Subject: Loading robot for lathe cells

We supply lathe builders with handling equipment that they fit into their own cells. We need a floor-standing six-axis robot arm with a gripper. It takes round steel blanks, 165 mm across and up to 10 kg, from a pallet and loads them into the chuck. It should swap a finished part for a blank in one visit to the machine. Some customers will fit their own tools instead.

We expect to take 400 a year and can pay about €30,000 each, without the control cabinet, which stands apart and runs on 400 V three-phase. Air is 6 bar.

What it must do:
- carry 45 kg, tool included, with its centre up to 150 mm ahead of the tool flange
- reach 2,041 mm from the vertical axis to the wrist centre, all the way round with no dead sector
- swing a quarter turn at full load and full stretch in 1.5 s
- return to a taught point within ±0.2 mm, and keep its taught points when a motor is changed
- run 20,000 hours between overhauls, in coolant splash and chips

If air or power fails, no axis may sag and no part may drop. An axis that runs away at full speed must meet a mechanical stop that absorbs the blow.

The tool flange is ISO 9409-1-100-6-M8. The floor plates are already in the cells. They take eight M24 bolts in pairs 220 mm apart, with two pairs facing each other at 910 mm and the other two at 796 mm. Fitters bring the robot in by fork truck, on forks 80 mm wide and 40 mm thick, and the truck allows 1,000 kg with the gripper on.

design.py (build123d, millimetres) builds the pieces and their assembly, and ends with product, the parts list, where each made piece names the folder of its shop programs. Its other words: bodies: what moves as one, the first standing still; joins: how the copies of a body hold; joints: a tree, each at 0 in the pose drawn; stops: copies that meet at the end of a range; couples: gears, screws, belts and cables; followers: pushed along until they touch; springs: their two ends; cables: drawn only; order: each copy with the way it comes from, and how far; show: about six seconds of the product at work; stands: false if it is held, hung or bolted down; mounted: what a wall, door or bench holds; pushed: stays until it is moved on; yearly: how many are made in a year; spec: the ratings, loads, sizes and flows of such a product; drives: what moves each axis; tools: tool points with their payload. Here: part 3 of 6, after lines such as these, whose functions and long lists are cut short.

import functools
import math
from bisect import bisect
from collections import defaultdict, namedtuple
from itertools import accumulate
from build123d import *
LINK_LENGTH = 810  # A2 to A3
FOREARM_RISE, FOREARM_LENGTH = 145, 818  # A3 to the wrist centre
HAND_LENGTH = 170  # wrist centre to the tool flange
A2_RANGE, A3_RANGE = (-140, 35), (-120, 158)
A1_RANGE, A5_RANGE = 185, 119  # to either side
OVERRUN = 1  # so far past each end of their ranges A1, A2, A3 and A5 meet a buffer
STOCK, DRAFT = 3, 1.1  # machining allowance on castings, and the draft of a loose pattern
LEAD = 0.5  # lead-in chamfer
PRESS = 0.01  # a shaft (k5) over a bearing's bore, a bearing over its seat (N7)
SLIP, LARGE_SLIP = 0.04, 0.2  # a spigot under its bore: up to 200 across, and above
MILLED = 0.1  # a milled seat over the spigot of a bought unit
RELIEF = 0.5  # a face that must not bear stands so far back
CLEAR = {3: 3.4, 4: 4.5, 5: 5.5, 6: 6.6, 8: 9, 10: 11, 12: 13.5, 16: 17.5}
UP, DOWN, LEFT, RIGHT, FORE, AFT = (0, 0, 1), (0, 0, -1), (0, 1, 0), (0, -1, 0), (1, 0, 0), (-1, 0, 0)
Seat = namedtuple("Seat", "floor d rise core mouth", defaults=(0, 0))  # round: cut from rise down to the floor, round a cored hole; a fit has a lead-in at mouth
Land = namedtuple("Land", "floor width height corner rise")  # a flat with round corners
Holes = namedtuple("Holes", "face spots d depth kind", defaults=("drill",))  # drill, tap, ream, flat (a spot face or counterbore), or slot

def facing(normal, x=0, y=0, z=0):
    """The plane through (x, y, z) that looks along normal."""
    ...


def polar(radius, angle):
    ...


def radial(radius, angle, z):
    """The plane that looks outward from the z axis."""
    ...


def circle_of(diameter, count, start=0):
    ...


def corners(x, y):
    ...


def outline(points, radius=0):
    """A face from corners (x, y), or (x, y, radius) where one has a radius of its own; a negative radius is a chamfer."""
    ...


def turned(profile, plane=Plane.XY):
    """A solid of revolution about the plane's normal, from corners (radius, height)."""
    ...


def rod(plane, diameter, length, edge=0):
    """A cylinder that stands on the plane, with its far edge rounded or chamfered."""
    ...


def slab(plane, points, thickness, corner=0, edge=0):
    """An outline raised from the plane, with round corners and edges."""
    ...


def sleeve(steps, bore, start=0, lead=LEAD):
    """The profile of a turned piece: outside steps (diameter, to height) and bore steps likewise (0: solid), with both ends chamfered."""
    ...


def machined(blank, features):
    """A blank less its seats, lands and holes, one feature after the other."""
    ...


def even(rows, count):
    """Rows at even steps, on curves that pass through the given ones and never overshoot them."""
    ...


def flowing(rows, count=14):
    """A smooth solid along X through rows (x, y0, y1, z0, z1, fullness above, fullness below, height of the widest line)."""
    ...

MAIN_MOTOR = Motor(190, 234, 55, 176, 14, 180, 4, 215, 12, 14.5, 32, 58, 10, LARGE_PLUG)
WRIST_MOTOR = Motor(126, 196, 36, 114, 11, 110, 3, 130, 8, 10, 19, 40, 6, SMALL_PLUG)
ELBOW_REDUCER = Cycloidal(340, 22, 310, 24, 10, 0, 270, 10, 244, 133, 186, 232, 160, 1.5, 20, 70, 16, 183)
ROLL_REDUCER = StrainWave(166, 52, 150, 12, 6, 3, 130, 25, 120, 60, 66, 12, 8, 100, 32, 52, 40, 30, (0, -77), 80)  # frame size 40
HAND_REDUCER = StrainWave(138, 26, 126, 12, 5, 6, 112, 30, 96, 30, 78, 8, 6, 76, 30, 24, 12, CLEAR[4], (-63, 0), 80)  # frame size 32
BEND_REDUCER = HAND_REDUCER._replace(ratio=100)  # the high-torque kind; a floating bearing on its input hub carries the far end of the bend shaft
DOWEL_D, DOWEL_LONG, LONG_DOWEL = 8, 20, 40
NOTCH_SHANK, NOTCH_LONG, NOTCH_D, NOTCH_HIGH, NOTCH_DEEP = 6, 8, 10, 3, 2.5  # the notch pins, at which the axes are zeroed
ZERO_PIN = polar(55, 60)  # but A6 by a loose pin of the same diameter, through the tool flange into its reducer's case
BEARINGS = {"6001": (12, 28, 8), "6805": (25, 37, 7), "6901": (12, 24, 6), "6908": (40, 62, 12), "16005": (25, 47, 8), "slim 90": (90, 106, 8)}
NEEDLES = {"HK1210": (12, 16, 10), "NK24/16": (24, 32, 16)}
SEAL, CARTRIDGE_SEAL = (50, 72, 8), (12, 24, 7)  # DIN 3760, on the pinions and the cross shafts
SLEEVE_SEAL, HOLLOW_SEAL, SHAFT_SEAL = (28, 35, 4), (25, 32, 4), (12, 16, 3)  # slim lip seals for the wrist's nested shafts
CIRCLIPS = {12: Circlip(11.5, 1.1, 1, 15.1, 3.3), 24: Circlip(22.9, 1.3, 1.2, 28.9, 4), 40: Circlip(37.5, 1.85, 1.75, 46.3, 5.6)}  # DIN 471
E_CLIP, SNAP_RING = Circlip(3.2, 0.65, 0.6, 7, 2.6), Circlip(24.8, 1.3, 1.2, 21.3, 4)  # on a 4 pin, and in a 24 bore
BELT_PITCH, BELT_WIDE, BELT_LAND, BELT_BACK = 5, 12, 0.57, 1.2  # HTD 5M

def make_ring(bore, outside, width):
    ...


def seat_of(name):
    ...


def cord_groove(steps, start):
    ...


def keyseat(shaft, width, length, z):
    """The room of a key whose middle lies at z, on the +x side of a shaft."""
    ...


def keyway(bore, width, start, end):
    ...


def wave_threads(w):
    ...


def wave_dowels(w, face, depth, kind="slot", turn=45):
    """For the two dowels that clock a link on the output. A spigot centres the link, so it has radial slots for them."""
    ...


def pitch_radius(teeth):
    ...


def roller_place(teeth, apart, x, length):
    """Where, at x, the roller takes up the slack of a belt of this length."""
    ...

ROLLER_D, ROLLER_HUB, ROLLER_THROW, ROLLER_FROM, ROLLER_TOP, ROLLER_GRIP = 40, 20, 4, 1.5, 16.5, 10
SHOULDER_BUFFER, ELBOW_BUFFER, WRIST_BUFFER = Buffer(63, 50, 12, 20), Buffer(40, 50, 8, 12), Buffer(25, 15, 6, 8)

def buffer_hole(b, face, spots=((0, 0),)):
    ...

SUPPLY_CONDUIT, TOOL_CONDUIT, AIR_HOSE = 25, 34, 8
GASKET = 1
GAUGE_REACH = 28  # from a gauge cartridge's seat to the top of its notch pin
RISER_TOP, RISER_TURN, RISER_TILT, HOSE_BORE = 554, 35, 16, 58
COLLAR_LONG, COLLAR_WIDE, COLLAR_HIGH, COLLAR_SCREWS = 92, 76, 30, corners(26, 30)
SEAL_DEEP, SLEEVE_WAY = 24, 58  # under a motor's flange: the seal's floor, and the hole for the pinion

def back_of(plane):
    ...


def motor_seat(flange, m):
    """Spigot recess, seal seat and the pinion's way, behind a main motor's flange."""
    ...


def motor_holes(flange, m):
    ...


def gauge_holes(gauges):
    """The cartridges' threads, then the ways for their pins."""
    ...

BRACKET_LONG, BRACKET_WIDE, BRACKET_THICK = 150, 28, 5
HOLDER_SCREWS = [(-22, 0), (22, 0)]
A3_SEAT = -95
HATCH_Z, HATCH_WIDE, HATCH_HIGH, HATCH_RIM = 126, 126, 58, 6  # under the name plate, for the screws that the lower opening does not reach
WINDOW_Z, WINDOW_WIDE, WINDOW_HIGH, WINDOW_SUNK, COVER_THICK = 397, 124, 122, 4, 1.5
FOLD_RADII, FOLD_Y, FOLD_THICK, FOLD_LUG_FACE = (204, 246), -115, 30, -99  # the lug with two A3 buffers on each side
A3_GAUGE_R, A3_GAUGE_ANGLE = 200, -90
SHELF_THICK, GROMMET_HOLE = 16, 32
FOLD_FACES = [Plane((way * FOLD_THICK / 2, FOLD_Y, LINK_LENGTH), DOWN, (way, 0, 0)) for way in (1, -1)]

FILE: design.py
def make_window_cover():
    with BuildPart() as cover:
        with BuildSketch():
            RectangleRounded(WINDOW_WIDE, WINDOW_HIGH, 9)
        extrude(amount=COVER_THICK)
    return cover.part


def make_name_plate():
    """Lies flush, and shuts the hatch."""
    with BuildPart() as plate:
        with BuildSketch():
            RectangleRounded(HATCH_WIDE + 2 * HATCH_RIM, HATCH_HIGH + 2 * HATCH_RIM, 18)
        extrude(amount=COVER_THICK)
    return plate.part


def make_grommet():
    """Slit."""
    return turned(sleeve([(GROMMET_HOLE + 8, 0), (GROMMET_HOLE + 1, SHELF_THICK)], [(SUPPLY_CONDUIT - 0.5, SHELF_THICK)], -4, 1))


# ---------------------------------------------------------------- arm: origin on A3, x along the forearm
NOSE_X, NOSE_R, NOSE_STEP, ARM_WALL, GEAR_ROOF = 450, 84, 410, 9, 76
REAR_X, BELT_CASE_X, BELT_CASE_Y = -210, -182, 250
LOWER_MOTOR_DROP, LEFT_MOTOR_Y = 140, 175
# x, y0, y1, z0, z1, fullness above and below, height of the widest line
ARM_ROWS = [(REAR_X - STOCK, -74, 74, -68, 218, 7, 7, 80), (-150, -86, 84, -74, 230, 6, 5, 90), (-60, -90, 90, -110, 234, 5, 3, 110), (60, -91, 93, -158, 234, 5, 2.6, 125), (130, -91, 94, -128, 234, 4.5, 2.2, 135),
            (240, -90, 93, -46, 233, 4, 1.9, 143), (330, -87, 88, 26, 231, 2.8, 1.9, 145), (385, -85, 85, 58, 230, 2.1, 2, 145), (NOSE_STEP + 4, -83, 83, 62, 228, 2, 2, 145)]
BELT_CASE_ROWS = [(BELT_CASE_X - STOCK, 40, BELT_CASE_Y, 70, 222, 8, 8, 146), (-125, 40, BELT_CASE_Y + 1, 80, 221, 7, 7, 148), (-85, 40, 236, 108, 216, 6, 6, 158), (-20, 40, 170, 126, 200, 4, 4, 162), (48, 40, 100, 146, 176, 3, 3, 160)]
BEARING_WALL_X = -96  # the outer tube's rear bearing begins here
BELT_CAP_X, BELT_CAP_D, BELT_CAP_Y = -146, 62, 254
RETAINER_D, RETAINER_BORE, RETAINER_THICK, RETAINER_SCREWS = 86, 56, 2, circle_of(74, 4, 45)  # clamps that bearing
VALVE_BOX_X, VALVE_BOX_Y, VALVE_BOX_Z = -4, 22, 249
VALVE_BOX_FEET = [(x, y) for x in (-170, 190) for y in (-45, 55)]
SNOUT = Plane((262, -116, 92), z_dir=(-0.6, -0.8, 0), x_dir=UP)  # the harness enters here
SNOUT_NECK = 96  # so far in, a round neck carries its bore on into the tapering wall
HARNESS_EXIT, PIPE_D, PIPE_IN, PIPE_BEND, PIPE_TURN, PIPE_RUN = (226, 106, 90), 42, 10, 50, 45, 90  # on the left side, and the elbow that sits there
ARM_PULLEY_TEETH, WRIST_PULLEY_TEETH = 40, 32
MOTOR_PLAY, MOTOR_OFFSET = 1.2, 0.5  # the A4 and A5 motors are levered outward in their seats, 1.5 at most, which tensions their belts

A3_GEAR = facing(RIGHT, y=A3_SEAT)
A3_MOTOR = facing(RIGHT, y=A3_SEAT + ELBOW_REDUCER.motor)
A4_GEAR = facing(FORE, NOSE_X, z=FOREARM_RISE)
A4_MOTOR = Plane((BELT_CASE_X, LEFT_MOTOR_Y, FOREARM_RISE), DOWN, FORE)
A5_MOTOR = Plane((REAR_X, 0, FOREARM_RISE - LOWER_MOTOR_DROP), LEFT, FORE)
A6_MOTOR = Plane((REAR_X, 0, FOREARM_RISE), UP, FORE)
BELT_CAP = facing(LEFT, BELT_CAP_X, BELT_CAP_Y, FOREARM_RISE + 3)
SIDE_CAP = facing(RIGHT, -152, -88, 160)
BEARING_WALL = facing(AFT, BEARING_WALL_X, 0, FOREARM_RISE)
MOTOR_SEATS = {"A4": A4_MOTOR.shift_origin(A4_MOTOR.origin + (0, MOTOR_OFFSET, 0)), "A5": A5_MOTOR.shift_origin(A5_MOTOR.origin - (0, 0, MOTOR_OFFSET)), "A6": A6_MOTOR}
A3_STOPS = [Plane(Rot(0, 90 - end, 0) * Pos(0, 0, -LINK_LENGTH) * face.offset(ELBOW_BUFFER.high).location) for end, face in zip((A3_RANGE[1] + OVERRUN, A3_RANGE[0] - OVERRUN), FOLD_FACES)]
ARM_PLUGS = [Plane((x, -52, z), LEFT, (x, 0, z)) for x, z in (polar(178, -56), polar(178, -74))]
ARM_GAUGES = [facing(LEFT, polar(A3_GAUGE_R, A3_GAUGE_ANGLE)[0], FOLD_LUG_FACE + NOTCH_HIGH + GAUGE_REACH, polar(A3_GAUGE_R, A3_GAUGE_ANGLE)[1])]
NOSE_PLUG = Plane((NOSE_X - 36, polar(92, -54)[0], FOREARM_RISE + polar(92, -54)[1]), FORE, (0, *polar(1, -54)))  # lets out what the wrist's seals have leaked
PIPE = Plane(HARNESS_EXIT, (*polar(1, 270 - PIPE_TURN), 0), (*polar(1, 180 - PIPE_TURN), 0))
ARM_CUTS = [
    Seat(A3_GEAR, ELBOW_REDUCER.flange + 16, STOCK + 1, 260),
    Seat(A3_GEAR.offset(-14), ELBOW_REDUCER.spigot, 15, 260, 14),
    Land(back_of(A3_MOTOR), 196, 196, 34, STOCK + 1), *motor_seat(A3_MOTOR, MAIN_MOTOR),
    Seat(A4_GEAR, 2 * NOSE_R + 10, STOCK + 1, 116),
    Seat(A4_GEAR.offset(-28), ROLL_REDUCER.spigot + MILLED, 29, 116, 28),
    Land(facing(AFT, REAR_X, 0, FOREARM_RISE - LOWER_MOTOR_DROP / 2), 170, 310, 10, STOCK + 1),
    Land(back_of(A4_MOTOR), 170, 160, 10, STOCK + 1),
    *[Seat(back_of(motor).offset(-24), WRIST_MOTOR.spigot + (MILLED if axis == "A6" else 2 * MOTOR_PLAY), 25, 100, 24) for axis, motor in MOTOR_SEATS.items()],
    Seat(facing(AFT, BEARING_WALL_X + BEARINGS["6908"][2], 0, FOREARM_RISE), seat_of("6908"), 14, 50, 12),
    *[Seat(cap.offset(-8), BELT_CAP_D, 9, 50, 8) for cap in (BELT_CAP, SIDE_CAP)],
    Seat(BEARING_WALL, RETAINER_D + 2, STOCK, 50),
]
ARM_CLAMPS = [  # hold it on the machine
    Holes(facing(RIGHT, y=-70), [(-174, -192), (-174, -96)], 6, 24),
    Holes(facing(FORE, 236), [(-109, 18)], 6, 58),
    Holes(facing(AFT, -189), [(-59, 208)], CLEAR[6], 86),
]
ARM_HOLES = [
    Holes(A3_GEAR, circle_of(ELBOW_REDUCER.circle, ELBOW_REDUCER.screws, 7.5), 10, 22, "tap"),
    motor_holes(A3_MOTOR, MAIN_MOTOR),
    Holes(A4_GEAR, circle_of(ROLL_REDUCER.circle, ROLL_REDUCER.screws, 15), 6, 18, "tap"),
    *[motor_holes(motor, WRIST_MOTOR) for motor in MOTOR_SEATS.values()],
    Holes(facing(UP, z=VALVE_BOX_Z), VALVE_BOX_FEET, 8, 17, "tap"),
    Holes(SNOUT, COLLAR_SCREWS, 6, 14, "tap"),
    *[Holes(plug, [(0, 0)], 18, 48, "tap") for plug in ARM_PLUGS],
    *gauge_holes(ARM_GAUGES),
    Holes(NOSE_PLUG, [(0, 0)], 14, 33, "tap"),
    Holes(BEARING_WALL, RETAINER_SCREWS, 4, 10, "tap"),
    Holes(PIPE, [(0, 0)], PIPE_D, PIPE_IN + 2, "tap"),
]


def elbow_oil_room():
    """Behind the A3 reducer, under the shafts."""
    flange, gear_r = A3_MOTOR.origin.Y + STOCK, ELBOW_REDUCER.spigot / 2 - STOCK
    with BuildPart() as room:
        add(turned([(0, -66), (gear_r + 2, -66), (146, -30, 30), (129, flange - 36, 10), (0, flange - 36)], facing(LEFT)))
        add(slab(facing(RIGHT, y=100), [(-112, -200), (200, -200), (200, GEAR_ROOF), (-112, GEAR_ROOF, 20)], 200), mode=Mode.INTERSECT)
        add(turned([(0, -110), (gear_r, -110), (gear_r, -82), (gear_r + 4, -78), (gear_r + 4, -62, 8), (SLEEVE_WAY / 2, -61), (SLEEVE_WAY / 2, flange + 20), (0, flange + 20)], facing(LEFT)))
    return room.part


def shaft_room():
    """The inside of the forearm and its keel."""
    with BuildPart() as room:
        add(flowing([(x, y0 + ARM_WALL, y1 - ARM_WALL, z0 + 1.5 * ARM_WALL, z1 - ARM_WALL, *rest) for x, y0, y1, z0, z1, *rest in ARM_ROWS], 22))
        add(slab(facing(RIGHT, y=120), [(BEARING_WALL_X + 20, GEAR_ROOF + 11), (140, GEAR_ROOF + 11), (140, -200), (NOSE_STEP - 24, -200), (NOSE_STEP - 24, 260), (BEARING_WALL_X + 20, 260)], 240), mode=Mode.INTERSECT)
        add(turned([(0, -110), (171, -110), (171, -62, 6), (140, -50), (0, -50)], facing(LEFT)), mode=Mode.SUBTRACT)
        add(slab(facing(RIGHT, y=110), [(0, -160), (162, -160), (162, 20, 60), (132, GEAR_ROOF + 10), (0, GEAR_ROOF + 10)], 220), mode=Mode.SUBTRACT)
    return room.part


@functools.cache
def arm_casting():
    seat, flange = A3_SEAT - STOCK, A3_MOTOR.origin.Y + STOCK
    axis = facing(FORE, z=FOREARM_RISE)
    with BuildPart() as arm:
        add(flowing(ARM_ROWS, 22))
        add(turned([(0, NOSE_STEP), (NOSE_R + 2, NOSE_STEP, 2), (NOSE_R + 1, NOSE_X + STOCK), (0, NOSE_X + STOCK)], axis))
        add(turned([(0, seat), (176, seat), (176, -58, 12), (158, -30, 40), (134, flange, 10), (0, flange)], facing(LEFT)))  # elbow barrel
        add(flowing(BELT_CASE_ROWS, 16))
        add(rod(BELT_CAP.offset(-18), BELT_CAP_D + 12, 18, 3))
        add(slab(facing(RIGHT, y=-48), [(-196, -50), (-196, -196), (-165, -224), (-20, -172), (-60, -50)], 22, 14, 5))  # fin at the heel
        add(rod(facing(FORE, -146, -59, -208), 14, 42, 2))  # boss where a clamp screw leaves the fin
        add([rod(facing(UP, x, y, 212), 30, VALVE_BOX_Z - 212, 2) for x, y in VALVE_BOX_FEET])
        add(slab(SNOUT.offset(-66), corners(COLLAR_LONG / 2 + 3, COLLAR_WIDE / 2 + 3), 66, 12, 3))
        add(rod(SNOUT.offset(-SNOUT_NECK), HOSE_BORE + 2 * ARM_WALL, SNOUT_NECK / 2))
        for stop in A3_STOPS:  # blocks that the A3 buffers meet
            side = math.copysign(1, stop.y_dir.Y)
            add(slab(stop, [(r, side * y) for r, y in ((FOLD_RADII[0] - 22, -16), (FOLD_RADII[1] + 20, -16), (FOLD_RADII[1] + 20, 40), (FOLD_RADII[0] + 10, 100), (FOLD_RADII[0] - 22, 100))], 34, 6, 3))
        add(rod(SIDE_CAP.offset(-18), BELT_CAP_D + 12, 18, 3))
        add(slab(facing(RIGHT, y=-50), [(290, 112), (380, 112), (380, 196), (290, 196)], 42, 22, 3))  # pad for a dress clamp
        add(rod(PIPE.offset(-58), 54, 58, 3))
        add([rod(plug.offset(-30), 34, 30, 3) for plug in ARM_PLUGS])
        add(rod(NOSE_PLUG.offset(-22), 28, 22, 3))
        add(slab(ARM_GAUGES[0], [(-16, -30), (16, -30), (16, 16, 12), (-16, 16, 12)], -24))
        add(slab(back_of(A3_MOTOR).offset(-1), corners(99, 99), 14, 16), mode=Mode.SUBTRACT)
        add(slab(back_of(A3_MOTOR).offset(-3), corners(96, 96), 3 + STOCK, 34))  # pad for the A3 motor
        # rooms
        add(shaft_room(), mode=Mode.SUBTRACT)
        add(rod(axis.offset(NOSE_STEP - 40), ROLL_REDUCER.spigot - 2 * STOCK, 100), mode=Mode.SUBTRACT)
        add(elbow_oil_room(), mode=Mode.SUBTRACT)
        add(flowing([(x, 98, y1 - ARM_WALL - 3, z0 + ARM_WALL, z1 - ARM_WALL, *rest) for x, y0, y1, z0, z1, *rest in even(BELT_CASE_ROWS, 10)[2:8]], 8), mode=Mode.SUBTRACT)
        add(slab(facing(FORE, REAR_X + 22), [(-60, 84), (60, 84), (60, 206), (-60, 206)], BEARING_WALL_X - REAR_X - 22, 24, 5), mode=Mode.SUBTRACT)
        add(slab(facing(FORE, REAR_X + 21), [(-56, -50), (56, -50), (56, 110), (-56, 110)], 66, 24, 5), mode=Mode.SUBTRACT)
        add(slab(facing(FORE, BELT_CASE_X + 21), [(30, 106), (228, 106), (228, 204), (30, 204)], 56, 30, 5), mode=Mode.SUBTRACT)
        add([rod(motor.offset(-8), WRIST_MOTOR.spigot - 2 * STOCK, 40) for motor in (A4_MOTOR, A5_MOTOR, A6_MOTOR)], mode=Mode.SUBTRACT)
        add(rod(BEARING_WALL.offset(-1), RETAINER_D, 3))
        add(rod(axis.offset(BEARING_WALL_X - 5), 54, 40), mode=Mode.SUBTRACT)
        add([rod(cap.offset(-deep), BELT_CAP_D - 2 * STOCK, deep + 6) for cap, deep in ((BELT_CAP, 34), (SIDE_CAP, 40))], mode=Mode.SUBTRACT)
        add(rod(SNOUT.offset(-90), HOSE_BORE, 100), mode=Mode.SUBTRACT)
        add(rod(PIPE.offset(-80), PIPE_D - 4, 86), mode=Mode.SUBTRACT)
    return arm.part


def make_arm():
    return machined(arm_casting(), ARM_CLAMPS + ARM_CUTS + ARM_HOLES)


def make_bearing_retainer():
    with BuildPart() as retainer:
        with BuildSketch():
            Circle(RETAINER_D / 2)
            Circle(RETAINER_BORE / 2, mode=Mode.SUBTRACT)
            with Locations(*RETAINER_SCREWS):
                Circle(CLEAR[4] / 2, mode=Mode.SUBTRACT)
        extrude(amount=RETAINER_THICK)
    return retainer.part


PIPE_SLEEVE = Pos(PIPE_BEND, 0, 1) * Rot(0, PIPE_TURN, 0) * Pos(-PIPE_BEND, 0, 0)


def make_conduit_elbow():
    """Screw-in elbow with a long sleeve; it bends toward +x."""
    with BuildPart() as elbow:
        with BuildLine(Plane.XZ):
            Line((0, -PIPE_IN), (0, 1))
            bend = JernArc((0, 1), (0, 1), PIPE_BEND, -PIPE_TURN)
            Line(bend @ 1, bend @ 1 + PIPE_RUN * (bend % 1))
        with BuildSketch(facing(UP, z=-PIPE_IN)):
            Circle(PIPE_D / 2)
            Circle(PIPE_D / 2 - 2, mode=Mode.SUBTRACT)
        sweep()
        add([PIPE_SLEEVE * Pos(0, 0, z) * make_ring(PIPE_D - 2, PIPE_D + 4, 12) for z in (6, PIPE_RUN - 14)])
    return elbow.part


# ---------------------------------------------------------------- in-line wrist: origin at the wrist centre
WRIST_REAR = NOSE_X + ROLL_REDUCER.face - FOREARM_LENGTH
WRIST_REAR_WALL, THROAT_X = 14, -118
THROAT_D, THROAT_THICK, THROAT_RIM, THROAT_FLANGE, THROAT_FLANGE_THICK, THROAT_SCREWS, THROAT_JACKS = 78, 10, 8, 96, 4, circle_of(87, 4, 45), circle_of(87, 2, 90)
CHEEK_RIGHT, CHEEK_FLOOR, COVER_JOINT, COVER_OUT, COVER_WALL = -49, -57, -80, -98, 4
A5_SEAT = 70
CHEEK_LEFT, CHEEK_OUT, CHEEK_R, CHEEK_RECESS = A5_SEAT + HAND_REDUCER.face, 134, 74, 122
CASE_R, CASE_REAR, CHAMBER_R = 68, -298, 46  # the belt case and its cover
WRIST_ROWS = [(WRIST_REAR - 4, -66, 66, -66, 66, 2, 2, 0), (-285, -70, 72, -66, 66, 2.2, 2.2, 0), (-245, -78, 88, -64, 64, 2.7, 2.7, 0), (-175, -78, 98, -64, 64, 3.1, 3.1, 0), (-115, -78, 118, -68, 68, 3.8, 3.8, 0), (-60, -78, 130, -72, 72, 5, 5, 0), (-8, -78, 131, -72, 72, 6, 6, 0)]
WRIST_ROOM = [(WRIST_REAR + WRIST_REAR_WALL, -42, 42, -42, 42, 2, 2, 0), (-272, -42, 62, -52, 52, 2.2, 2.2, 0), (-245, -42, 76, -54, 54, 2.4, 2.4, 0), (-175, -42, 86, -54, 54, 2.7, 2.7, 0), (THROAT_X - THROAT_THICK - 4, -42, 98, -56, 56, 3, 3, 0)]
A5_CROSS_X, A6_CROSS_X = -245, -160  # the two cross shafts
A5_CROSS_BACK, A6_CROSS_BACK, TUBE_GEAR_BACK = 49, 32, 38  # the mitre gears' mounting distances
CARTRIDGE_D, CARTRIDGE_LONG, CARTRIDGE_FLANGE, CARTRIDGE_RIM, SHIM = 66, 24, 84, 5, 0.5  # the rim with its shim
CARTRIDGE_SCREWS = [polar(38, a) for a in (60, 120, 240, 300)]
WRIST_CAP_Y, WRIST_CAP_D = 96, 70
COVER_SCREWS = [(x, way * 57) for x in (-238, -168, -98, -28) for way in (1, -1)] + [polar(60, a) for a in (-55, 0, 55)] + [(-285, 42), (-285, -42)]
COVER_MARK_X = -73
TRUNNION_D, TRUNNION_FROM, TRUNNION_SCREWS, TRUNNION_JACKS = 66, 38, circle_of(77, 6, 30), circle_of(77, 2)  # its spigot
SUPPORT, SUPPORT_FROM = "slim 90", 2 - CHEEK_RIGHT  # the bearing round the trunnion
SUPPORT_TO = SUPPORT_FROM + BEARINGS[SUPPORT][2]
SWIVEL_R, SWIVEL_RIGHT, A6_SEAT = 69, -47, HAND_LENGTH - 20 - HAND_REDUCER.face
PLUG_BORE, OIL_THREAD = HAND_REDUCER.out_bore, 14
WRIST_BELTS = {"A5": (A5_CROSS_X, 660, -104, -1), "A6": (A6_CROSS_X, 490, -75, 1)}  # the cross shaft, the belt's length, the roller's place and the span that it presses
BUFFER_ALONG = 124  # where the hand meets the A5 buffers


def cartridge_seat(place, back):
    """Where a cross shaft's cartridge sits; place: the mitre gears' apex, looking along the shaft."""
    rim = place.offset(back + CARTRIDGE_LONG - CARTRIDGE_RIM)
    return [Seat(rim, CARTRIDGE_FLANGE + 2, 24, 56), Seat(rim.offset(-42), CARTRIDGE_D, 43, 56, 42)], Holes(rim, CARTRIDGE_SCREWS, 4, 9, "tap")


A5_CROSS, A6_CROSS, A6_INPUT = facing(RIGHT, A5_CROSS_X), facing(RIGHT, A6_CROSS_X), facing(FORE)
A5_GEAR, A6_GEAR = facing(LEFT, y=A5_SEAT), facing(FORE, A6_SEAT)
WRIST_CAP = facing(LEFT, A5_CROSS_X, WRIST_CAP_Y)
ROLLERS = {axis: roller_place(WRIST_PULLEY_TEETH, -cross, x - cross, length) for axis, (cross, length, x, span) in WRIST_BELTS.items()}
TENSIONER_PADS = {axis: facing(RIGHT, x - ROLLER_THROW, -back - CARTRIDGE_LONG - 3, -span * ROLLERS[axis][1]) for (axis, (cross, length, x, span)), back in zip(WRIST_BELTS.items(), (A5_CROSS_BACK, A6_CROSS_BACK))}
A5_STOPS = [Plane(Rot(0, way * (A5_RANGE + OVERRUN), 0) * facing((0, 0, way), BUFFER_ALONG, 0, -way * (SWIVEL_R + 1 + WRIST_BUFFER.high)).location) for way in (1, -1)]
WRIST_PLUGS = [facing(DOWN, x, 10, -66) for x in (-232, -180)]  # fill and drain
SWIVEL_PLUGS = [Plane((x, 10, z), LEFT, (x, 0, z)) for x, z in (polar(SWIVEL_R + 2, -90), polar(SWIVEL_R + 2, 180))]
WRIST_GAUGES = {
    "A4": facing(FORE, WRIST_REAR - ROLL_REDUCER.face + ROLL_REDUCER.thick + NOTCH_HIGH + GAUGE_REACH, *ROLL_REDUCER.notch),
    "A5": facing(LEFT, BEND_REDUCER.notch[0], A5_SEAT + BEND_REDUCER.thick + NOTCH_HIGH + GAUGE_REACH),
}
CHEEK_PAD = 90  # the face that bears on the A5 reducer
REAR_SEAL_TO = BEARINGS["6805"][2] + SLEEVE_SEAL[2] + 1
WRIST_CUTS = [
    Seat(facing(AFT, WRIST_REAR), ROLL_REDUCER.output + MILLED, 5, 26, 4),
    Seat(facing(AFT, WRIST_REAR + BEARINGS["6805"][2]), seat_of("6805"), 8, 26, 7),
    Seat(facing(AFT, WRIST_REAR + REAR_SEAL_TO), SLEEVE_SEAL[1], SLEEVE_SEAL[2] + 2, 26, SLEEVE_SEAL[2] + 1),
    Land(facing(RIGHT, (CASE_REAR + CASE_R) / 2, COVER_JOINT), CASE_R - CASE_REAR + 24, 2 * CASE_R + 24, 10, STOCK + 1),
    *cartridge_seat(A5_CROSS, A5_CROSS_BACK)[0], *cartridge_seat(A6_CROSS, A6_CROSS_BACK)[0],
    Seat(facing(RIGHT, y=-SUPPORT_TO), BEARINGS[SUPPORT][1] + 2, 1 - COVER_JOINT - SUPPORT_TO, 96),
    Seat(facing(RIGHT, y=-SUPPORT_FROM), seat_of(SUPPORT), BEARINGS[SUPPORT][2] + 1, 96, BEARINGS[SUPPORT][2]),
    *[Seat(pad, ROLLER_HUB + 10, STOCK) for pad in TENSIONER_PADS.values()],
    Seat(facing(FORE, THROAT_X), THROAT_FLANGE + 1, STOCK + 1, 64),
    Seat(facing(FORE, THROAT_X - THROAT_RIM), THROAT_D, THROAT_RIM + 1, 64, THROAT_RIM),
    Land(facing(FORE, -CHEEK_PAD / 2 - 0.5, CHEEK_LEFT - 10.5), 21, CHEEK_PAD + 24, 10, CHEEK_PAD + 2),
    Seat(facing(LEFT, y=CHEEK_RECESS), 108, CHEEK_OUT - CHEEK_RECESS + 1, 22),
    Seat(facing(LEFT, y=CHEEK_LEFT - 1), PLUG_BORE, CHEEK_RECESS - CHEEK_LEFT + 2, 22, CHEEK_RECESS - CHEEK_LEFT + 1),
    Seat(WRIST_CAP.offset(-8), WRIST_CAP_D, 9, 58, 8),
    Seat(WRIST_GAUGES["A5"], 24, CHEEK_OUT - CHEEK_RECESS),
]
ROLL_SCREWS = Holes(facing(AFT, WRIST_REAR), wave_threads(ROLL_REDUCER).spots, CLEAR[ROLL_REDUCER.out_screw], WRIST_REAR_WALL + 1)
COVER_THREADS = Holes(facing(RIGHT, y=COVER_JOINT), COVER_SCREWS, 5, 14, "tap")
CHEEK_SCREWS = Holes(facing(LEFT, y=CHEEK_RECESS), wave_threads(BEND_REDUCER).spots, CLEAR[6], CHEEK_RECESS - CHEEK_LEFT + 1)
CHEEK_DOWELS = wave_dowels(BEND_REDUCER, facing(LEFT, y=CHEEK_RECESS), CHEEK_RECESS - CHEEK_LEFT + 1)
THROAT_THREADS = Holes(facing(FORE, THROAT_X), THROAT_SCREWS, 4, 8, "tap")
WRIST_HOLES = [
    ROLL_SCREWS, COVER_THREADS, CHEEK_SCREWS, CHEEK_DOWELS, THROAT_THREADS,
    cartridge_seat(A5_CROSS, A5_CROSS_BACK)[1], cartridge_seat(A6_CROSS, A6_CROSS_BACK)[1],
    wave_dowels(ROLL_REDUCER, facing(AFT, WRIST_REAR), DOWEL_LONG / 2 + 2, turn=-45),
    *[Holes(pad, [(0, 0)], 6, 12, "tap") for pad in TENSIONER_PADS.values()],
    *[Holes(plug, [(0, 0)], OIL_THREAD, 18, "tap") for plug in WRIST_PLUGS],
    *[buffer_hole(WRIST_BUFFER, stop) for stop in A5_STOPS],
    *gauge_holes(WRIST_GAUGES.values()),
]


def case_outline(inset=0, corner=30):
    """The belt case, seen from the side."""
    with BuildSketch() as sketch:
        add(outline([(CASE_REAR + inset, inset - CASE_R, corner), (0, inset - CASE_R), (0, CASE_R - inset), (CASE_REAR + inset, CASE_R - inset, corner)]))
        Circle(CASE_R - inset)
    return sketch.sketch


def chamber_outline():
    with BuildSketch() as sketch:
        with Locations((A5_CROSS_X / 2, 0)):
            SlotCenterToCenter(-A5_CROSS_X, 2 * CHAMBER_R)
    return sketch.sketch


def swivel_nose(room=0):
    """The swivel housing's barrel round the A6 reducer."""
    r = SWIVEL_R + room
    return turned([(0, 20), (46 + room, 20), (46 + room, CASE_R + 3 - room), (r - 5, 84 - room, 10), (r + 1, 100 - room, 20), (r + 1, A6_SEAT + 2 + 10 * room), (0, A6_SEAT + 2 + 10 * room)], facing(FORE))

@functools.cache
def wrist_casting():
    with BuildPart() as wrist:
        add(flowing(WRIST_ROWS, 14))
        add(turned([(0, CHEEK_LEFT + STOCK), (CHEEK_R, CHEEK_LEFT + STOCK, 4), (CHEEK_R, CHEEK_OUT, 14), (0, CHEEK_OUT)], facing(LEFT)))
        add(slab(facing(UP, z=-100), [(THROAT_X, -120), (100, -120), (100, CHEEK_LEFT + STOCK), (-76, CHEEK_LEFT + STOCK, 8), (-80, 74, 6), (THROAT_X, 72, 14)], 200), mode=Mode.SUBTRACT)  # the fork
        add(rod(facing(LEFT, y=CHEEK_LEFT - 2), CHEEK_PAD, 8))
        with BuildSketch(facing(RIGHT, y=CHEEK_RIGHT)):
            add(case_outline())
        extrude(amount=CHEEK_RIGHT - COVER_JOINT + 2)
        add(rod(WRIST_CAP.offset(-34), WRIST_CAP_D + 18, 34, 5))
        add(rod(facing(FORE, THROAT_X - 2), THROAT_FLANGE, 4))
        add([rod(plug.offset(-10), 26, 10, 1) for plug in WRIST_PLUGS])
        add(slab(WRIST_GAUGES["A4"].offset(-25), [(-12, 24), (-12, -12, 11), (12, -12, 11), (12, 24)], 25))
        add([swivel_nose(3).rotate(Axis.Y, way * (A5_RANGE + OVERRUN)) for way in (1, -1)], mode=Mode.SUBTRACT)  # room for the hand at both ends of its swing
        # rooms
        with BuildSketch(facing(RIGHT, y=CHEEK_FLOOR)):
            add(chamber_outline())
            with Locations((A5_CROSS_X, 0)):
                Circle(CHAMBER_R + 1, mode=Mode.SUBTRACT)
        extrude(amount=30, mode=Mode.SUBTRACT)
        with BuildSketch(facing(RIGHT, y=-A5_CROSS_BACK - CARTRIDGE_LONG + STOCK)):
            add(chamber_outline())
        extrude(amount=30, mode=Mode.SUBTRACT)
        add(flowing(WRIST_ROOM, 8), mode=Mode.SUBTRACT)
        add([rod(cross.offset(20), CARTRIDGE_D - 2 * STOCK, 60) for cross in (A5_CROSS, A6_CROSS)], mode=Mode.SUBTRACT)
        add(rod(facing(RIGHT, y=CHEEK_FLOOR + 1), BEARINGS[SUPPORT][1] + 10, SUPPORT_TO + CHEEK_FLOOR + 1))
        add(rod(facing(RIGHT, y=-40), BEARINGS[SUPPORT][1] - 2 * STOCK, 50), mode=Mode.SUBTRACT)
        add(rod(facing(FORE, THROAT_X - 20), THROAT_D - 4, 26), mode=Mode.SUBTRACT)
        add(turned([(0, -20), (ROLL_REDUCER.output / 2 - STOCK, -20), (ROLL_REDUCER.output / 2 - STOCK, -2), (16, -2), (16, 20), (0, 20)], facing(FORE, WRIST_REAR)), mode=Mode.SUBTRACT)
        add(rod(WRIST_CAP.offset(-44), WRIST_CAP_D - 2 * STOCK, 50), mode=Mode.SUBTRACT)
        add(turned([(0, CHEEK_LEFT - 5), (12, CHEEK_LEFT - 5), (12, CHEEK_RECESS + STOCK), (51, CHEEK_RECESS + STOCK), (51, CHEEK_OUT + 5), (0, CHEEK_OUT + 5)], facing(LEFT)), mode=Mode.SUBTRACT)
        add([rod(pad.offset(pad.origin.Y - CHEEK_FLOOR - 1), 15, CHEEK_FLOOR - pad.origin.Y + 3) for pad in TENSIONER_PADS.values()])
        add([rod(stop.offset(-18), WRIST_BUFFER.d + 2, 18, 1) for stop in A5_STOPS])
        add([rod(stop, WRIST_BUFFER.d + 5, 30) for stop in A5_STOPS], mode=Mode.SUBTRACT)
    return wrist.part


def make_wrist_body():
    return machined(wrist_casting(), WRIST_CUTS + WRIST_HOLES)


COVER_HIGH = COVER_JOINT - COVER_OUT
COVER_CUTS = [Land(facing(DOWN, (CASE_REAR + CASE_R) / 2), CASE_R - CASE_REAR + 24, 2 * CASE_R + 24, 10, STOCK + 1)]
COVER_HOLES = [Holes(facing(UP, z=COVER_HIGH), COVER_SCREWS, 10, 9, "flat"), Holes(facing(UP, z=COVER_HIGH - 9), COVER_SCREWS, CLEAR[5], COVER_HIGH - 8),
               Holes(facing(UP, z=COVER_HIGH), [(x, y) for x, y in COVER_SCREWS if x < 0], 14, 9, "flat")]


def cover_room():
    with BuildPart() as room:
        with BuildSketch(facing(UP, z=-2)):
            add(chamber_outline())
        extrude(amount=COVER_HIGH + 2 - COVER_WALL, taper=3)
        fillet(room.faces().sort_by(Axis.Z)[-1].edges(), 2)
    return room.part


@functools.cache
def cover_casting():
    with BuildPart() as cover:
        with BuildSketch(facing(UP, z=-2)):
            add(case_outline())
        extrude(amount=COVER_HIGH + 2, taper=2)
        fillet(cover.faces().sort_by(Axis.Z)[-1].edges(), 12)
        add(cover_room(), mode=Mode.SUBTRACT)
        add(turned([(0, COVER_HIGH - 1), (22, COVER_HIGH - 1), (21, COVER_HIGH + 1.5, 1), (0, COVER_HIGH + 1.5)], facing(UP, COVER_MARK_X)))
    return cover.part


def make_side_cover():
    return machined(cover_casting(), COVER_CUTS + COVER_HOLES)


def make_cover_gasket():
    with BuildPart() as gasket:
        with BuildSketch():
            add(case_outline(0.5))
            add(chamber_outline(), mode=Mode.SUBTRACT)
            Circle(BEARINGS[SUPPORT][1] / 2 + 1, mode=Mode.SUBTRACT)
            with Locations(*COVER_SCREWS):
                Circle(CLEAR[5] / 2, mode=Mode.SUBTRACT)
        extrude(amount=GASKET)
    return gasket.part


SWIVEL_CUTS = [
    Seat(A5_GEAR, 2 * SWIVEL_R + 10, STOCK + 1, 100), Seat(A5_GEAR.offset(-HAND_REDUCER.depth - 1), HAND_REDUCER.spigot + MILLED, HAND_REDUCER.depth + 2, 74, HAND_REDUCER.depth + 1),
    Seat(A6_GEAR, 2 * SWIVEL_R + 10, STOCK + 1, 100), Seat(A6_GEAR.offset(-HAND_REDUCER.depth - 1), HAND_REDUCER.spigot + MILLED, HAND_REDUCER.depth + 2, 74, HAND_REDUCER.depth + 1),
    *cartridge_seat(A6_INPUT, A5_CROSS_BACK)[0],
    Seat(facing(RIGHT, y=SWIVEL_RIGHT), BEARINGS[SUPPORT][0] + 6, STOCK + 1, 58),
    Seat(facing(RIGHT, y=6 - TRUNNION_FROM), TRUNNION_D, 7 - SWIVEL_RIGHT - TRUNNION_FROM, 58, 6 - SWIVEL_RIGHT - TRUNNION_FROM),
]
TRUNNION_THREADS = Holes(facing(RIGHT, y=SWIVEL_RIGHT), TRUNNION_SCREWS, 4, 9, "tap")
SWIVEL_HOLES = [
    *[Holes(gear, circle_of(HAND_REDUCER.circle, HAND_REDUCER.screws, 15), 5, 13, "tap") for gear in (A5_GEAR, A6_GEAR)],
    cartridge_seat(A6_INPUT, A5_CROSS_BACK)[1], TRUNNION_THREADS,
    *[Holes(plug, [(0, 0)], OIL_THREAD, 24, "tap") for plug in SWIVEL_PLUGS],
]


@functools.cache
def swivel_casting():
    bore = HAND_REDUCER.spigot / 2 - STOCK
    with BuildPart() as swivel:
        add(turned([(0, SWIVEL_RIGHT), (SWIVEL_R - 1, SWIVEL_RIGHT, 10), (SWIVEL_R + 1, A5_SEAT + 2), (0, A5_SEAT + 2)], facing(LEFT)))
        add(swivel_nose())
        add(slab(facing(RIGHT, y=52), [(8, -66), (96, -48), (96, 48), (8, 66)], 98.5, 14, 12))
        add(rod(facing(RIGHT, y=SWIVEL_RIGHT + 2), BEARINGS[SUPPORT][0] + 2, 4))
        add([rod(plug.offset(-10), 26, 10, 1) for plug in SWIVEL_PLUGS])
        # rooms
        add(turned([(0, -60), (TRUNNION_D / 2 - STOCK, -60), (TRUNNION_D / 2 - STOCK, -33), (bore, -33, 8), (bore, 90), (0, 90)], facing(LEFT)), mode=Mode.SUBTRACT)
        add(turned([(0, 20), (CARTRIDGE_D / 2 - STOCK, 20), (CARTRIDGE_D / 2 - STOCK, 71), (40, 71), (40, A6_SEAT - 28), (bore, A6_SEAT - 28), (bore, 140), (0, 140)], facing(FORE)), mode=Mode.SUBTRACT)
    return swivel.part


def make_swivel_housing():
    return machined(swivel_casting(), SWIVEL_CUTS + SWIVEL_HOLES)


# ---------------------------------------------------------------- wrist drive, each piece along its own z
KEY_LONG = 10  # all keys of the wrist drive are 4 x 4 x 10
SHAFT_D, TUBE_D, TUBE_SEAT, TUBE_BORE, HOLLOW_HEAD, ROLL_TUBE_D, ROLL_TUBE_BORE = 12, 24, 25, 15, 34, 40, 30
PULLEY_FACE, PULLEY_RIM = 14, 2
GROOVE_DEEP, GROOVE_R, GROOVE_FLARE, GROOVE_TIP = 2.16, 1.6, 6, 0.48  # ISO 13050, H5M
Pulley = namedtuple("Pulley", "teeth bore key hub")  # z = 0 is the free face of the teeth; hub: its steps beyond the rim
MOTOR_PULLEY = Pulley(ARM_PULLEY_TEETH, WRIST_MOTOR.shaft + SLIP, WRIST_MOTOR.key, [(36, 66)])
PULLEY_SET_SCREW = Holes(facing(AFT, -MOTOR_PULLEY.hub[0][0] / 2, z=50), [(0, 0)], 5, 11, "tap")
ROLL_PULLEY = Pulley(ARM_PULLEY_TEETH, ROLL_TUBE_D + 2 * SLIP, 4, [(52, 27), (46.5, 28)])
TUBE_PULLEY = Pulley(ARM_PULLEY_TEETH, TUBE_D + SLIP, 4, [(40, 19)])
WRIST_PULLEY = Pulley(WRIST_PULLEY_TEETH, SHAFT_D + SLIP, 4, [(17, 19)])
HOLLOW_PULLEY = Pulley(WRIST_PULLEY_TEETH, HOLLOW_HEAD + SLIP, 4, [])
MOTOR_PULLEY_END = 72  # from the motor's flange
A4_BELT_X, A5_BELT_X = (x + MOTOR_PULLEY_END - PULLEY_FACE for x in (BELT_CASE_X, REAR_X))  # where the teeth begin
CROSS_IN, CROSS_OUT, PULLEY_OUT = 17, 41, 43  # a cross shaft, to either side of its cartridge's inner face, and its pulley
A5_BELT_Y, A6_BELT_Y = (back + PULLEY_OUT - PULLEY_FACE for back in (A5_CROSS_BACK, A6_CROSS_BACK))
COUPLING_FROM, COUPLING_LONG, COUPLING_D = 6, 47, 40  # on the A6 motor
COUPLING_HUB, BELLOWS_BORE = 18, 32  # beyond its hub, the motor's shaft stands free in the bellows
COUPLING_SET_SCREW = Holes(facing(AFT, -COUPLING_D / 2, z=9), [(0, 0)], 5, 11, "flat")
THRUST_FROM, THRUST_TO = 66, 66 + BEARINGS["6901"][2]  # the ball bearing that locates the bend shaft in the hollow shaft's head
NEEDLES_IN = SHAFT_SEAL[2] + 1  # a needle cup behind its seal
GEAR_BEARING_TO = TRUNNION_FROM + BEARINGS["6805"][2]  # in the trunnion, the hollow shaft's bearing behind its gear
BELT_BEARING, BELT_BEARING_FROM = "16005", GEAR_BEARING_TO + HOLLOW_SEAL[2] + 1  # and beyond the seal, the one that takes the pull of both wrist belts
BELT_BEARING_TO, BELT_BEARING_SHOULDER = BELT_BEARING_FROM + BEARINGS[BELT_BEARING][2], 42
END_FLOAT = 1  # the roll tube ends so far short of the floor of its reducer's hub, which has bearings of its own

# A shaft: diameter, from, to, bore, the middles of its keys, and its circlips, each with the face that it holds and the side that it lies on.
# In the arm they count from A3, in the wrist from its centre, but a cross shaft from its cartridge's inner face.
Shaft = namedtuple("Shaft", "d start end bore keys clips", defaults=((),))
ROLL_TUBE = Shaft(ROLL_TUBE_D, A4_BELT_X - 6, NOSE_X - ROLL_REDUCER.depth - END_FLOAT, ROLL_TUBE_BORE, (A4_BELT_X + 20, NOSE_X - ROLL_REDUCER.depth - 9), ((A4_BELT_X, -1),))
MIDDLE_TUBE = Shaft(TUBE_D, A5_BELT_X - 4, FOREARM_LENGTH + A5_CROSS_X - 24, TUBE_BORE, (A5_BELT_X + 10, FOREARM_LENGTH + A5_CROSS_X - 32), ((A5_BELT_X, -1), (A5_BELT_X + TUBE_PULLEY.hub[-1][1], 1)))
CENTRE_SHAFT = Shaft(SHAFT_D, REAR_X + WRIST_MOTOR.shaft_long + 1, FOREARM_LENGTH + THROAT_X - 4, 0, (REAR_X + COUPLING_FROM + COUPLING_LONG - 5, FOREARM_LENGTH + A6_CROSS_X + 25))
CROSS_SHAFT = Shaft(SHAFT_D, -CROSS_IN, CROSS_OUT, 0, (-8, CROSS_OUT - 8))
HOLLOW_SHAFT = Shaft(TUBE_SEAT, 24, A6_BELT_Y + PULLEY_FACE, TUBE_BORE, (32, A6_BELT_Y + 6))
BEND_SHAFT = Shaft(SHAFT_D, BEND_REDUCER.depth - A5_SEAT, A5_BELT_Y + PULLEY_FACE, 0, (BEND_REDUCER.depth - A5_SEAT + 8, A5_BELT_Y + 6), ((THRUST_FROM, -1), (THRUST_TO, 1)))
ROLL_TUBE_BODY, ROLL_TUBE_NECK = 44, 60
END_THREADS = {CROSS_SHAFT: Holes(facing(UP, z=CROSS_OUT), [(0, 0)], 4, 11, "tap"), BEND_SHAFT: Holes(facing(DOWN, z=BEND_SHAFT.start), [(0, 0)], 4, 11, "tap")}  # hold the wave generators


def pulley_profile(p):
    tip = 2 * (pitch_radius(p.teeth) - BELT_LAND)
    steps = [(tip, PULLEY_FACE), (tip + 5, PULLEY_FACE + PULLEY_RIM), *p.hub]
    return sleeve(steps, [(p.bore, steps[-1][1])], lead=0.3)


def groove_arcs(p):
    """A groove about +x: start, middle and end of its three arcs, which straight flanks join."""
    tip = pitch_radius(p.teeth) - BELT_LAND
    root, flank, across = Vector(tip - GROOVE_DEEP + GROOVE_R, 0), Vector(polar(1, GROOVE_FLARE)), Vector(polar(1, GROOVE_FLARE + 90))
    foot = root + across * (GROOVE_R + GROOVE_TIP)
    centre = foot + flank * (math.sqrt(foot.dot(flank) ** 2 - foot.length**2 + (tip - GROOVE_TIP) ** 2) - foot.dot(flank))
    corner = [centre + way.normalized() * GROOVE_TIP for way in (centre, centre.normalized() - across, -across)]
    mirrored = lambda v: Vector(v.X, -v.Y)
    return corner, [root + across * GROOVE_R, root - Vector(GROOVE_R, 0), mirrored(root + across * GROOVE_R)], [mirrored(v) for v in corner[::-1]]


def make_pulley(p):
    """HTD 5M pulley with one rim. A motor belt runs between the rims of its two pulleys; a wrist belt slides on, and its roller keeps it there."""
    first, root, last = groove_arcs(p)
    with BuildSketch() as groove:
        with BuildLine():
            for arc in (first, root, last):
                ThreePointArc(*arc)
            Line(first[2], root[0])
            Line(root[2], last[0])
            Polyline(last[2], last[2] * 1.1, first[0] * 1.1, first[0])
        make_face()
    with BuildPart() as pulley:
        add(turned(pulley_profile(p)))
        with BuildSketch():
            with PolarLocations(0, p.teeth):
                add(groove.sketch)
        extrude(amount=PULLEY_FACE, dir=UP, mode=Mode.SUBTRACT)
        add(keyway(p.bore, p.key, 0, max(z for r, z in pulley_profile(p))), mode=Mode.SUBTRACT)
    return pulley.part


def make_motor_pulley():
    return machined(make_pulley(MOTOR_PULLEY), [PULLEY_SET_SCREW])


def make_roll_pulley():
    return make_pulley(ROLL_PULLEY)


def make_tube_pulley():
    return make_pulley(TUBE_PULLEY)


def make_wrist_pulley():
    return make_pulley(WRIST_PULLEY)


def make_hollow_pulley():
    return make_pulley(HOLLOW_PULLEY)


def shaft_steps(s, stock=0):
    """Outside and bore, with the seats for bearings and seals. The middle tube passes freely through its ball bearing, up to the short seat at its front."""
    ground = lambda d, to: (d + PRESS + 2 * stock, to)
    outside, bore = [ground(s.d, s.end)], [(s.bore, s.end)] * bool(s.bore)
    cup, wide = NEEDLES["HK1210"][1:]
    if s == ROLL_TUBE:
        outside = [ground(s.d, BEARING_WALL_X + BEARINGS["6908"][2]), (ROLL_TUBE_BODY, s.end - ROLL_TUBE_NECK), *outside]
        bore = [(NEEDLES["NK24/16"][1], s.start + NEEDLES["NK24/16"][2]), *bore]
    if s == MIDDLE_TUBE:
        outside = [ground(s.d, ROLL_TUBE.start + NEEDLES["NK24/16"][2] + 4), (TUBE_SEAT - 0.4, FOREARM_LENGTH + WRIST_REAR - 1), ground(TUBE_SEAT, s.end)]
        bore = [(cup, s.start + wide), (s.bore, s.end - NEEDLES_IN - wide), (cup, s.end)]
    if s == HOLLOW_SHAFT:
        outside = [ground(s.d, BELT_BEARING_TO), (s.d + 3.5, A6_BELT_Y - PULLEY_RIM), ground(HOLLOW_HEAD, s.end)]
        bore = [(cup, s.start + NEEDLES_IN + wide), (s.bore, THRUST_FROM - 3), (BEARINGS["6901"][1] - 3, THRUST_FROM), (seat_of("6901"), s.end)]
    return outside, bore


def shaft_profile(s, stock=0):
    return sleeve(*shaft_steps(s, stock), s.start)


def shaft_d(s, z):
    return round(next(d for d, to in shaft_steps(s)[0] if to > z))


def clip_grooves(s):
    """Where each circlip's groove begins."""
    return [z if side > 0 else z - CIRCLIPS[s.d].wide for z, side in s.clips]


def make_shaft(s):
    with BuildPart() as shaft:
        add(turned(shaft_profile(s)))
        add([keyseat(shaft_d(s, z), 4, KEY_LONG, z) for z in s.keys], mode=Mode.SUBTRACT)
        for z in clip_grooves(s):
            add(Pos(0, 0, z) * make_ring(CIRCLIPS[s.d].groove, s.d + 1, CIRCLIPS[s.d].wide), mode=Mode.SUBTRACT)
        if s == HOLLOW_SHAFT:
            add(Pos(0, 0, THRUST_TO) * make_ring(SNAP_RING.free, SNAP_RING.groove, SNAP_RING.wide), mode=Mode.SUBTRACT)
    return machined(shaft.part, [END_THREADS[s]] if s in END_THREADS else [])


def make_roll_tube():
    return make_shaft(ROLL_TUBE)


def make_middle_tube():
    return make_shaft(MIDDLE_TUBE)


def make_centre_shaft():
    return make_shaft(CENTRE_SHAFT)


def make_cross_shaft():
    return make_shaft(CROSS_SHAFT)


def make_hollow_shaft():
    return make_shaft(HOLLOW_SHAFT)


def make_bend_shaft():
    return make_shaft(BEND_SHAFT)


def make_coupling():
    """Bellows coupling with keyed bores: it stays on the motor, and slides onto the centre shaft."""
    r, step = COUPLING_D / 2, WRIST_MOTOR.shaft_long - COUPLING_FROM + 0.5
    large, small = (WRIST_MOTOR.shaft + SLIP) / 2, (SHAFT_D + SLIP) / 2
    folds = [(r - dip, COUPLING_HUB + 2 * k) for k in range(7) for dip in ((0, 3) if k % 2 == 0 else (3, 0))][:-2]
    with BuildPart() as coupling:
        add(turned([(large, 0), (r, 0), *folds, (r, COUPLING_LONG), (small, COUPLING_LONG), (small, step), (BELLOWS_BORE / 2, step), (BELLOWS_BORE / 2, COUPLING_HUB), (large, COUPLING_HUB)]))
        add([keyway(WRIST_MOTOR.shaft, WRIST_MOTOR.key, 0, COUPLING_HUB), keyway(SHAFT_D, 4, step, COUPLING_LONG)], mode=Mode.SUBTRACT)
    return machined(coupling.part, [COUPLING_SET_SCREW])


def two_seats(bearing, seal, start, end):
    """A bore with a seat for the bearing at each end, and for a seal between them."""
    seat, width = seat_of(bearing), BEARINGS[bearing][2]
    return [(seat, start + width), (seal[1], end - width), (seat, end)]


# Outside steps, bore steps, and where they begin; each spigot has an O-ring, whose groove begins at its _CORD.
CARTRIDGE_STEPS = [(CARTRIDGE_D - SLIP, CARTRIDGE_LONG - CARTRIDGE_RIM + SHIM), (CARTRIDGE_FLANGE, CARTRIDGE_LONG)], two_seats("6001", CARTRIDGE_SEAL, 0, CARTRIDGE_LONG), 0
TRUNNION_TO = SUPPORT_TO + 1.5
TRUNNION_STEPS = ([(TRUNNION_D - SLIP, -SWIVEL_RIGHT), (BEARINGS[SUPPORT][0] + PRESS, SUPPORT_TO), (BEARINGS[SUPPORT][0] + 4.5, TRUNNION_TO)],
                  [(seat_of("6805"), GEAR_BEARING_TO), (HOLLOW_SEAL[1], BELT_BEARING_FROM - RELIEF), (BELT_BEARING_SHOULDER, BELT_BEARING_FROM), (seat_of(BELT_BEARING), BELT_BEARING_TO), (60, TRUNNION_TO)], TRUNNION_FROM)
THROAT_TO = THROAT_THICK + THROAT_FLANGE_THICK
THROAT_STEPS = [(40, THROAT_THICK - THROAT_RIM + RELIEF), (THROAT_D - SLIP, THROAT_THICK), (THROAT_FLANGE, THROAT_TO)], [(seat_of("6901"), BEARINGS["6901"][2]), (BEARINGS["6901"][1] - 3, BEARINGS["6901"][2] + 0.5), (0, THROAT_TO)], 0
CARTRIDGE_CORD, TRUNNION_CORD, THROAT_CORD = 12.5, TRUNNION_FROM + 2.5, 4.5
CARTRIDGE_HOLES = [Holes(facing(UP, z=CARTRIDGE_LONG), CARTRIDGE_SCREWS, CLEAR[4], CARTRIDGE_RIM + 1)]
TRUNNION_HOLES = [
    Holes(facing(UP, z=TRUNNION_TO), TRUNNION_SCREWS, 8, 4.5, "flat"), Holes(facing(UP, z=TRUNNION_TO - 4.5), TRUNNION_SCREWS, CLEAR[4], 10),
    Holes(facing(UP, z=TRUNNION_TO), TRUNNION_JACKS, 4, 15, "tap"),  # for the screws that lift it off
]
THROAT_HOLES = [Holes(facing(UP, z=THROAT_TO), THROAT_SCREWS, CLEAR[4], THROAT_FLANGE_THICK + 1), Holes(facing(UP, z=THROAT_TO), THROAT_JACKS, 4, THROAT_FLANGE_THICK + 2, "tap")]
SPACER_FROM, SPACER_TO = WRIST_REAR + BEARINGS["6805"][2], A5_CROSS_X - TUBE_GEAR_BACK
SPACER_PROFILE = sleeve([(SLEEVE_SEAL[0], SPACER_TO - SPACER_FROM)], [(TUBE_SEAT + 0.1, SPACER_TO - SPACER_FROM)])
CENTRING_TOP = CHEEK_RECESS + 5
CENTRING_PROFILE = sleeve([(PLUG_BORE - SLIP, CHEEK_RECESS), (PLUG_BORE + 8, CENTRING_TOP)], [], CHEEK_LEFT - 8)
CENTRING_HOLES = [Holes(facing(UP, z=CENTRING_TOP), [(0, 0)], OIL_THREAD, 15, "tap"), Holes(facing(UP, z=CENTRING_TOP), [(0, 0)], 10, CENTRING_TOP - CHEEK_LEFT + 9)]  # for grease, and the wave generator's screw


def spigot(steps, cord, holes):
    outside, bore, start = steps
    return machined(turned(sleeve(cord_groove(outside, cord), bore, start)), holes)


def make_bearing_cartridge():
    return spigot(CARTRIDGE_STEPS, CARTRIDGE_CORD, CARTRIDGE_HOLES)


def make_cartridge_shim():
    """Chosen in steps of 0.05 to set the gears' backlash."""
    with BuildPart() as shim:
        with BuildSketch():
            Circle(CARTRIDGE_FLANGE / 2)
            Circle(CARTRIDGE_D / 2 + LEAD, mode=Mode.SUBTRACT)
            with Locations(*CARTRIDGE_SCREWS):
                Circle(CLEAR[4] / 2, mode=Mode.SUBTRACT)
        extrude(amount=SHIM)
    return shim.part


def make_trunnion():
    return spigot(TRUNNION_STEPS, TRUNNION_CORD, TRUNNION_HOLES)


def make_throat_cover():
    return spigot(THROAT_STEPS, THROAT_CORD, THROAT_HOLES)


def make_spacer_sleeve():
    """Leads the thrust of the middle tube's gear into its bearing, and is the track of the seal there."""
    return turned(SPACER_PROFILE)


def make_steady_bush():
    """Midway in the middle tube, it keeps the centre shaft from whirling."""
    return turned(sleeve([(TUBE_BORE - SLIP, 16)], [(SHAFT_D + PRESS + SLIP, 16)], lead=0.3))


def make_centring_plug():
    return machined(turned(CENTRING_PROFILE), CENTRING_HOLES)


# ---------------------------------------------------------------- tool flange: ISO 9409-1-100-6-M8; z = 0 lies on the A6 reducer
FLANGE_D, FLANGE_THICK, FLANGE_BORE, FLANGE_BORE_DEEP, FLANGE_CIRCLE = 125, 20, 63, 6, 100
FLANGE_SCREWS, FLANGE_PIN_AT = circle_of(FLANGE_CIRCLE, 6, 30), [polar(FLANGE_CIRCLE / 2, 0)]
FLANGE_PROFILE = sleeve([(HAND_REDUCER.out_bore - SLIP, 0), (FLANGE_D, FLANGE_THICK)], [(0, FLANGE_THICK - FLANGE_BORE_DEEP), (FLANGE_BORE, FLANGE_THICK)], -5)
FLANGE_FACE = facing(UP, z=FLANGE_THICK)
FLANGE_HOLES = [
    Holes(FLANGE_FACE, wave_threads(HAND_REDUCER).spots, 11, 8, "flat"),
    Holes(FLANGE_FACE.offset(-8), wave_threads(HAND_REDUCER).spots, CLEAR[6], FLANGE_THICK - 7),
    Holes(FLANGE_FACE, FLANGE_SCREWS, 8, FLANGE_THICK + 3, "tap"),
    Holes(FLANGE_FACE, FLANGE_PIN_AT, DOWEL_D, 10, "ream"),
    wave_dowels(HAND_REDUCER, FLANGE_FACE, FLANGE_THICK + 1),
    Holes(radial(FLANGE_D / 2, 180, 3), [(0, 0)], 2, 1),  # at A6 = 0 this mark stands at the notch on the reducer
    Holes(FLANGE_FACE, [ZERO_PIN], NOTCH_SHANK, FLANGE_THICK + 2, "ream"),  # and the zeroing pin goes in here
]


def make_tool_flange():
    return machined(turned(FLANGE_PROFILE), FLANGE_HOLES)


# ---------------------------------------------------------------- double gripper
STEM_LONG, STEM_D, STEM_BORE, STEM_FOOT, STEM_BOSS = 138, 56, 44, 14, (78, 46)  # z = 0 lies on the tool flange
CHUCK_X, CHUCK_D, CHUCK_HIGH, CHUCK_PLATE = 390, 118, 56, 16  # the two three-jaw grippers, from the wrist centre
SLOT_DEEP, TONGUE_SCREWS, TONGUE_PINS, TONGUE_HEAD = 40, [(-10, 0), (10, 0)], [(0, -14), (0, 14)], 17  # the plate's tongue is pinned and clamped in a slot of the stem
STEM_PROFILE = sleeve([(FLANGE_BORE - SLIP, 0), (FLANGE_D, STEM_FOOT), STEM_BOSS, (STEM_D, STEM_LONG)], [(STEM_BORE, STEM_LONG - SLOT_DEEP - 12), (0, STEM_LONG)], -5)
STEM_SLOT = Land(facing(UP, z=STEM_LONG - SLOT_DEEP), STEM_D + 16, CHUCK_PLATE + SLIP, 6, SLOT_DEEP + 1)
STEM_SIDE = Plane((0, STEM_D / 2, STEM_LONG - SLOT_DEEP / 2), UP, LEFT)
STEM_HOLES = [
    Holes(facing(UP, z=STEM_FOOT), FLANGE_SCREWS, CLEAR[8], STEM_FOOT + 1),
    Holes(facing(UP, z=STEM_FOOT), FLANGE_PIN_AT, DOWEL_D + 0.1, STEM_FOOT + 1),
    Holes(STEM_SIDE, TONGUE_SCREWS, 14, STEM_D / 2 - TONGUE_HEAD, "flat"),
    Holes(STEM_SIDE.offset(TONGUE_HEAD - STEM_D / 2), TONGUE_SCREWS, CLEAR[8], TONGUE_HEAD),
    Holes(STEM_SIDE.offset(-(STEM_D + CHUCK_PLATE) / 2), TONGUE_SCREWS, 8, (STEM_D - CHUCK_PLATE) / 2 + 3, "tap"),
    Holes(STEM_SIDE, TONGUE_PINS, DOWEL_D, STEM_D, "ream"),
    Holes(facing(UP, z=STEM_FOOT), [ZERO_PIN], NOTCH_SHANK + 1, STEM_FOOT + 1),  # lets the zeroing pin through
]
CHUCK_SCREWS, CHUCK_SUNK, CHUCK_PINS = circle_of(96, 3, 45), 26, circle_of(50, 2)
JAW_ANGLES, JAW_FROM, JAW_LONG, JAW_WIDE, JAW_DEEP, JAW_STROKE = (0, 120, 240), 20, 34, 16, 14, 10
JAW_SCREWS = [(JAW_FROM + 9, 0), (JAW_FROM + 25, 0)]
FINGER_WIDE, FINGER_FOOT, FINGER_TIP, FINGER_HIGH = 16, 12, 100, 40
FINGER = [(JAW_FROM, 0), (FINGER_TIP - 24, 0), (FINGER_TIP, 16), (FINGER_TIP, FINGER_HIGH), (FINGER_TIP - 20, FINGER_HIGH), (FINGER_TIP - 20, FINGER_FOOT, 8), (JAW_FROM, FINGER_FOOT)]
FINGER_HOLES = [Holes(facing(LEFT, y=FINGER_FOOT), JAW_SCREWS, CLEAR[5], FINGER_FOOT + 1)]
TONGUE = CHUCK_X - HAND_LENGTH - STEM_LONG + SLOT_DEEP
TONGUE_FACE = facing(UP, SLOT_DEEP / 2 - TONGUE, z=CHUCK_PLATE / 2)
CHUCK_PLATE_HOLES = [
    Holes(facing(UP, z=CHUCK_PLATE / 2), CHUCK_SCREWS + [(x, -y) for x, y in CHUCK_SCREWS], 6, CHUCK_PLATE + 2, "tap"),
    Holes(facing(UP, z=CHUCK_PLATE / 2), CHUCK_PINS, DOWEL_D, CHUCK_PLATE + 2, "ream"),
    Holes(TONGUE_FACE, TONGUE_SCREWS, CLEAR[8], CHUCK_PLATE + 1),
    Holes(TONGUE_FACE, TONGUE_PINS, DOWEL_D, CHUCK_PLATE + 2, "ream"),
]

TOOL_HOLDER, TOOL_BRACKET_SCREWS = (-84, -16), FLANGE_SCREWS[2:4]  # holds the end of the tool hose, under two of the stem's screws
TOOL_BRACKET_HOLES = [Holes(facing(UP, *TOOL_HOLDER, BRACKET_THICK), HOLDER_SCREWS, 4, BRACKET_THICK + 2, "tap")]
JAW_THREADS = Holes(facing(UP, z=CHUCK_HIGH + 1), JAW_SCREWS, 5, 10, "flat")


def make_gripper_stem():
    return machined(turned(STEM_PROFILE), [STEM_SLOT, *STEM_HOLES])


def tool_bracket_blank():
    x, y = TOOL_HOLDER
    with BuildPart() as bracket:
        with BuildSketch():
            add(outline([(-33, 35), (-54, 35), (x - 30, y + 14), (x - 30, -35), (-33, -35)], 4))
            Circle(STEM_BOSS[0] / 2 + 1, mode=Mode.SUBTRACT)
            with Locations(*TOOL_BRACKET_SCREWS):
                Circle(CLEAR[8] / 2, mode=Mode.SUBTRACT)
        extrude(amount=BRACKET_THICK)
    return bracket.part


def make_tool_bracket():
    return machined(tool_bracket_blank(), TOOL_BRACKET_HOLES)
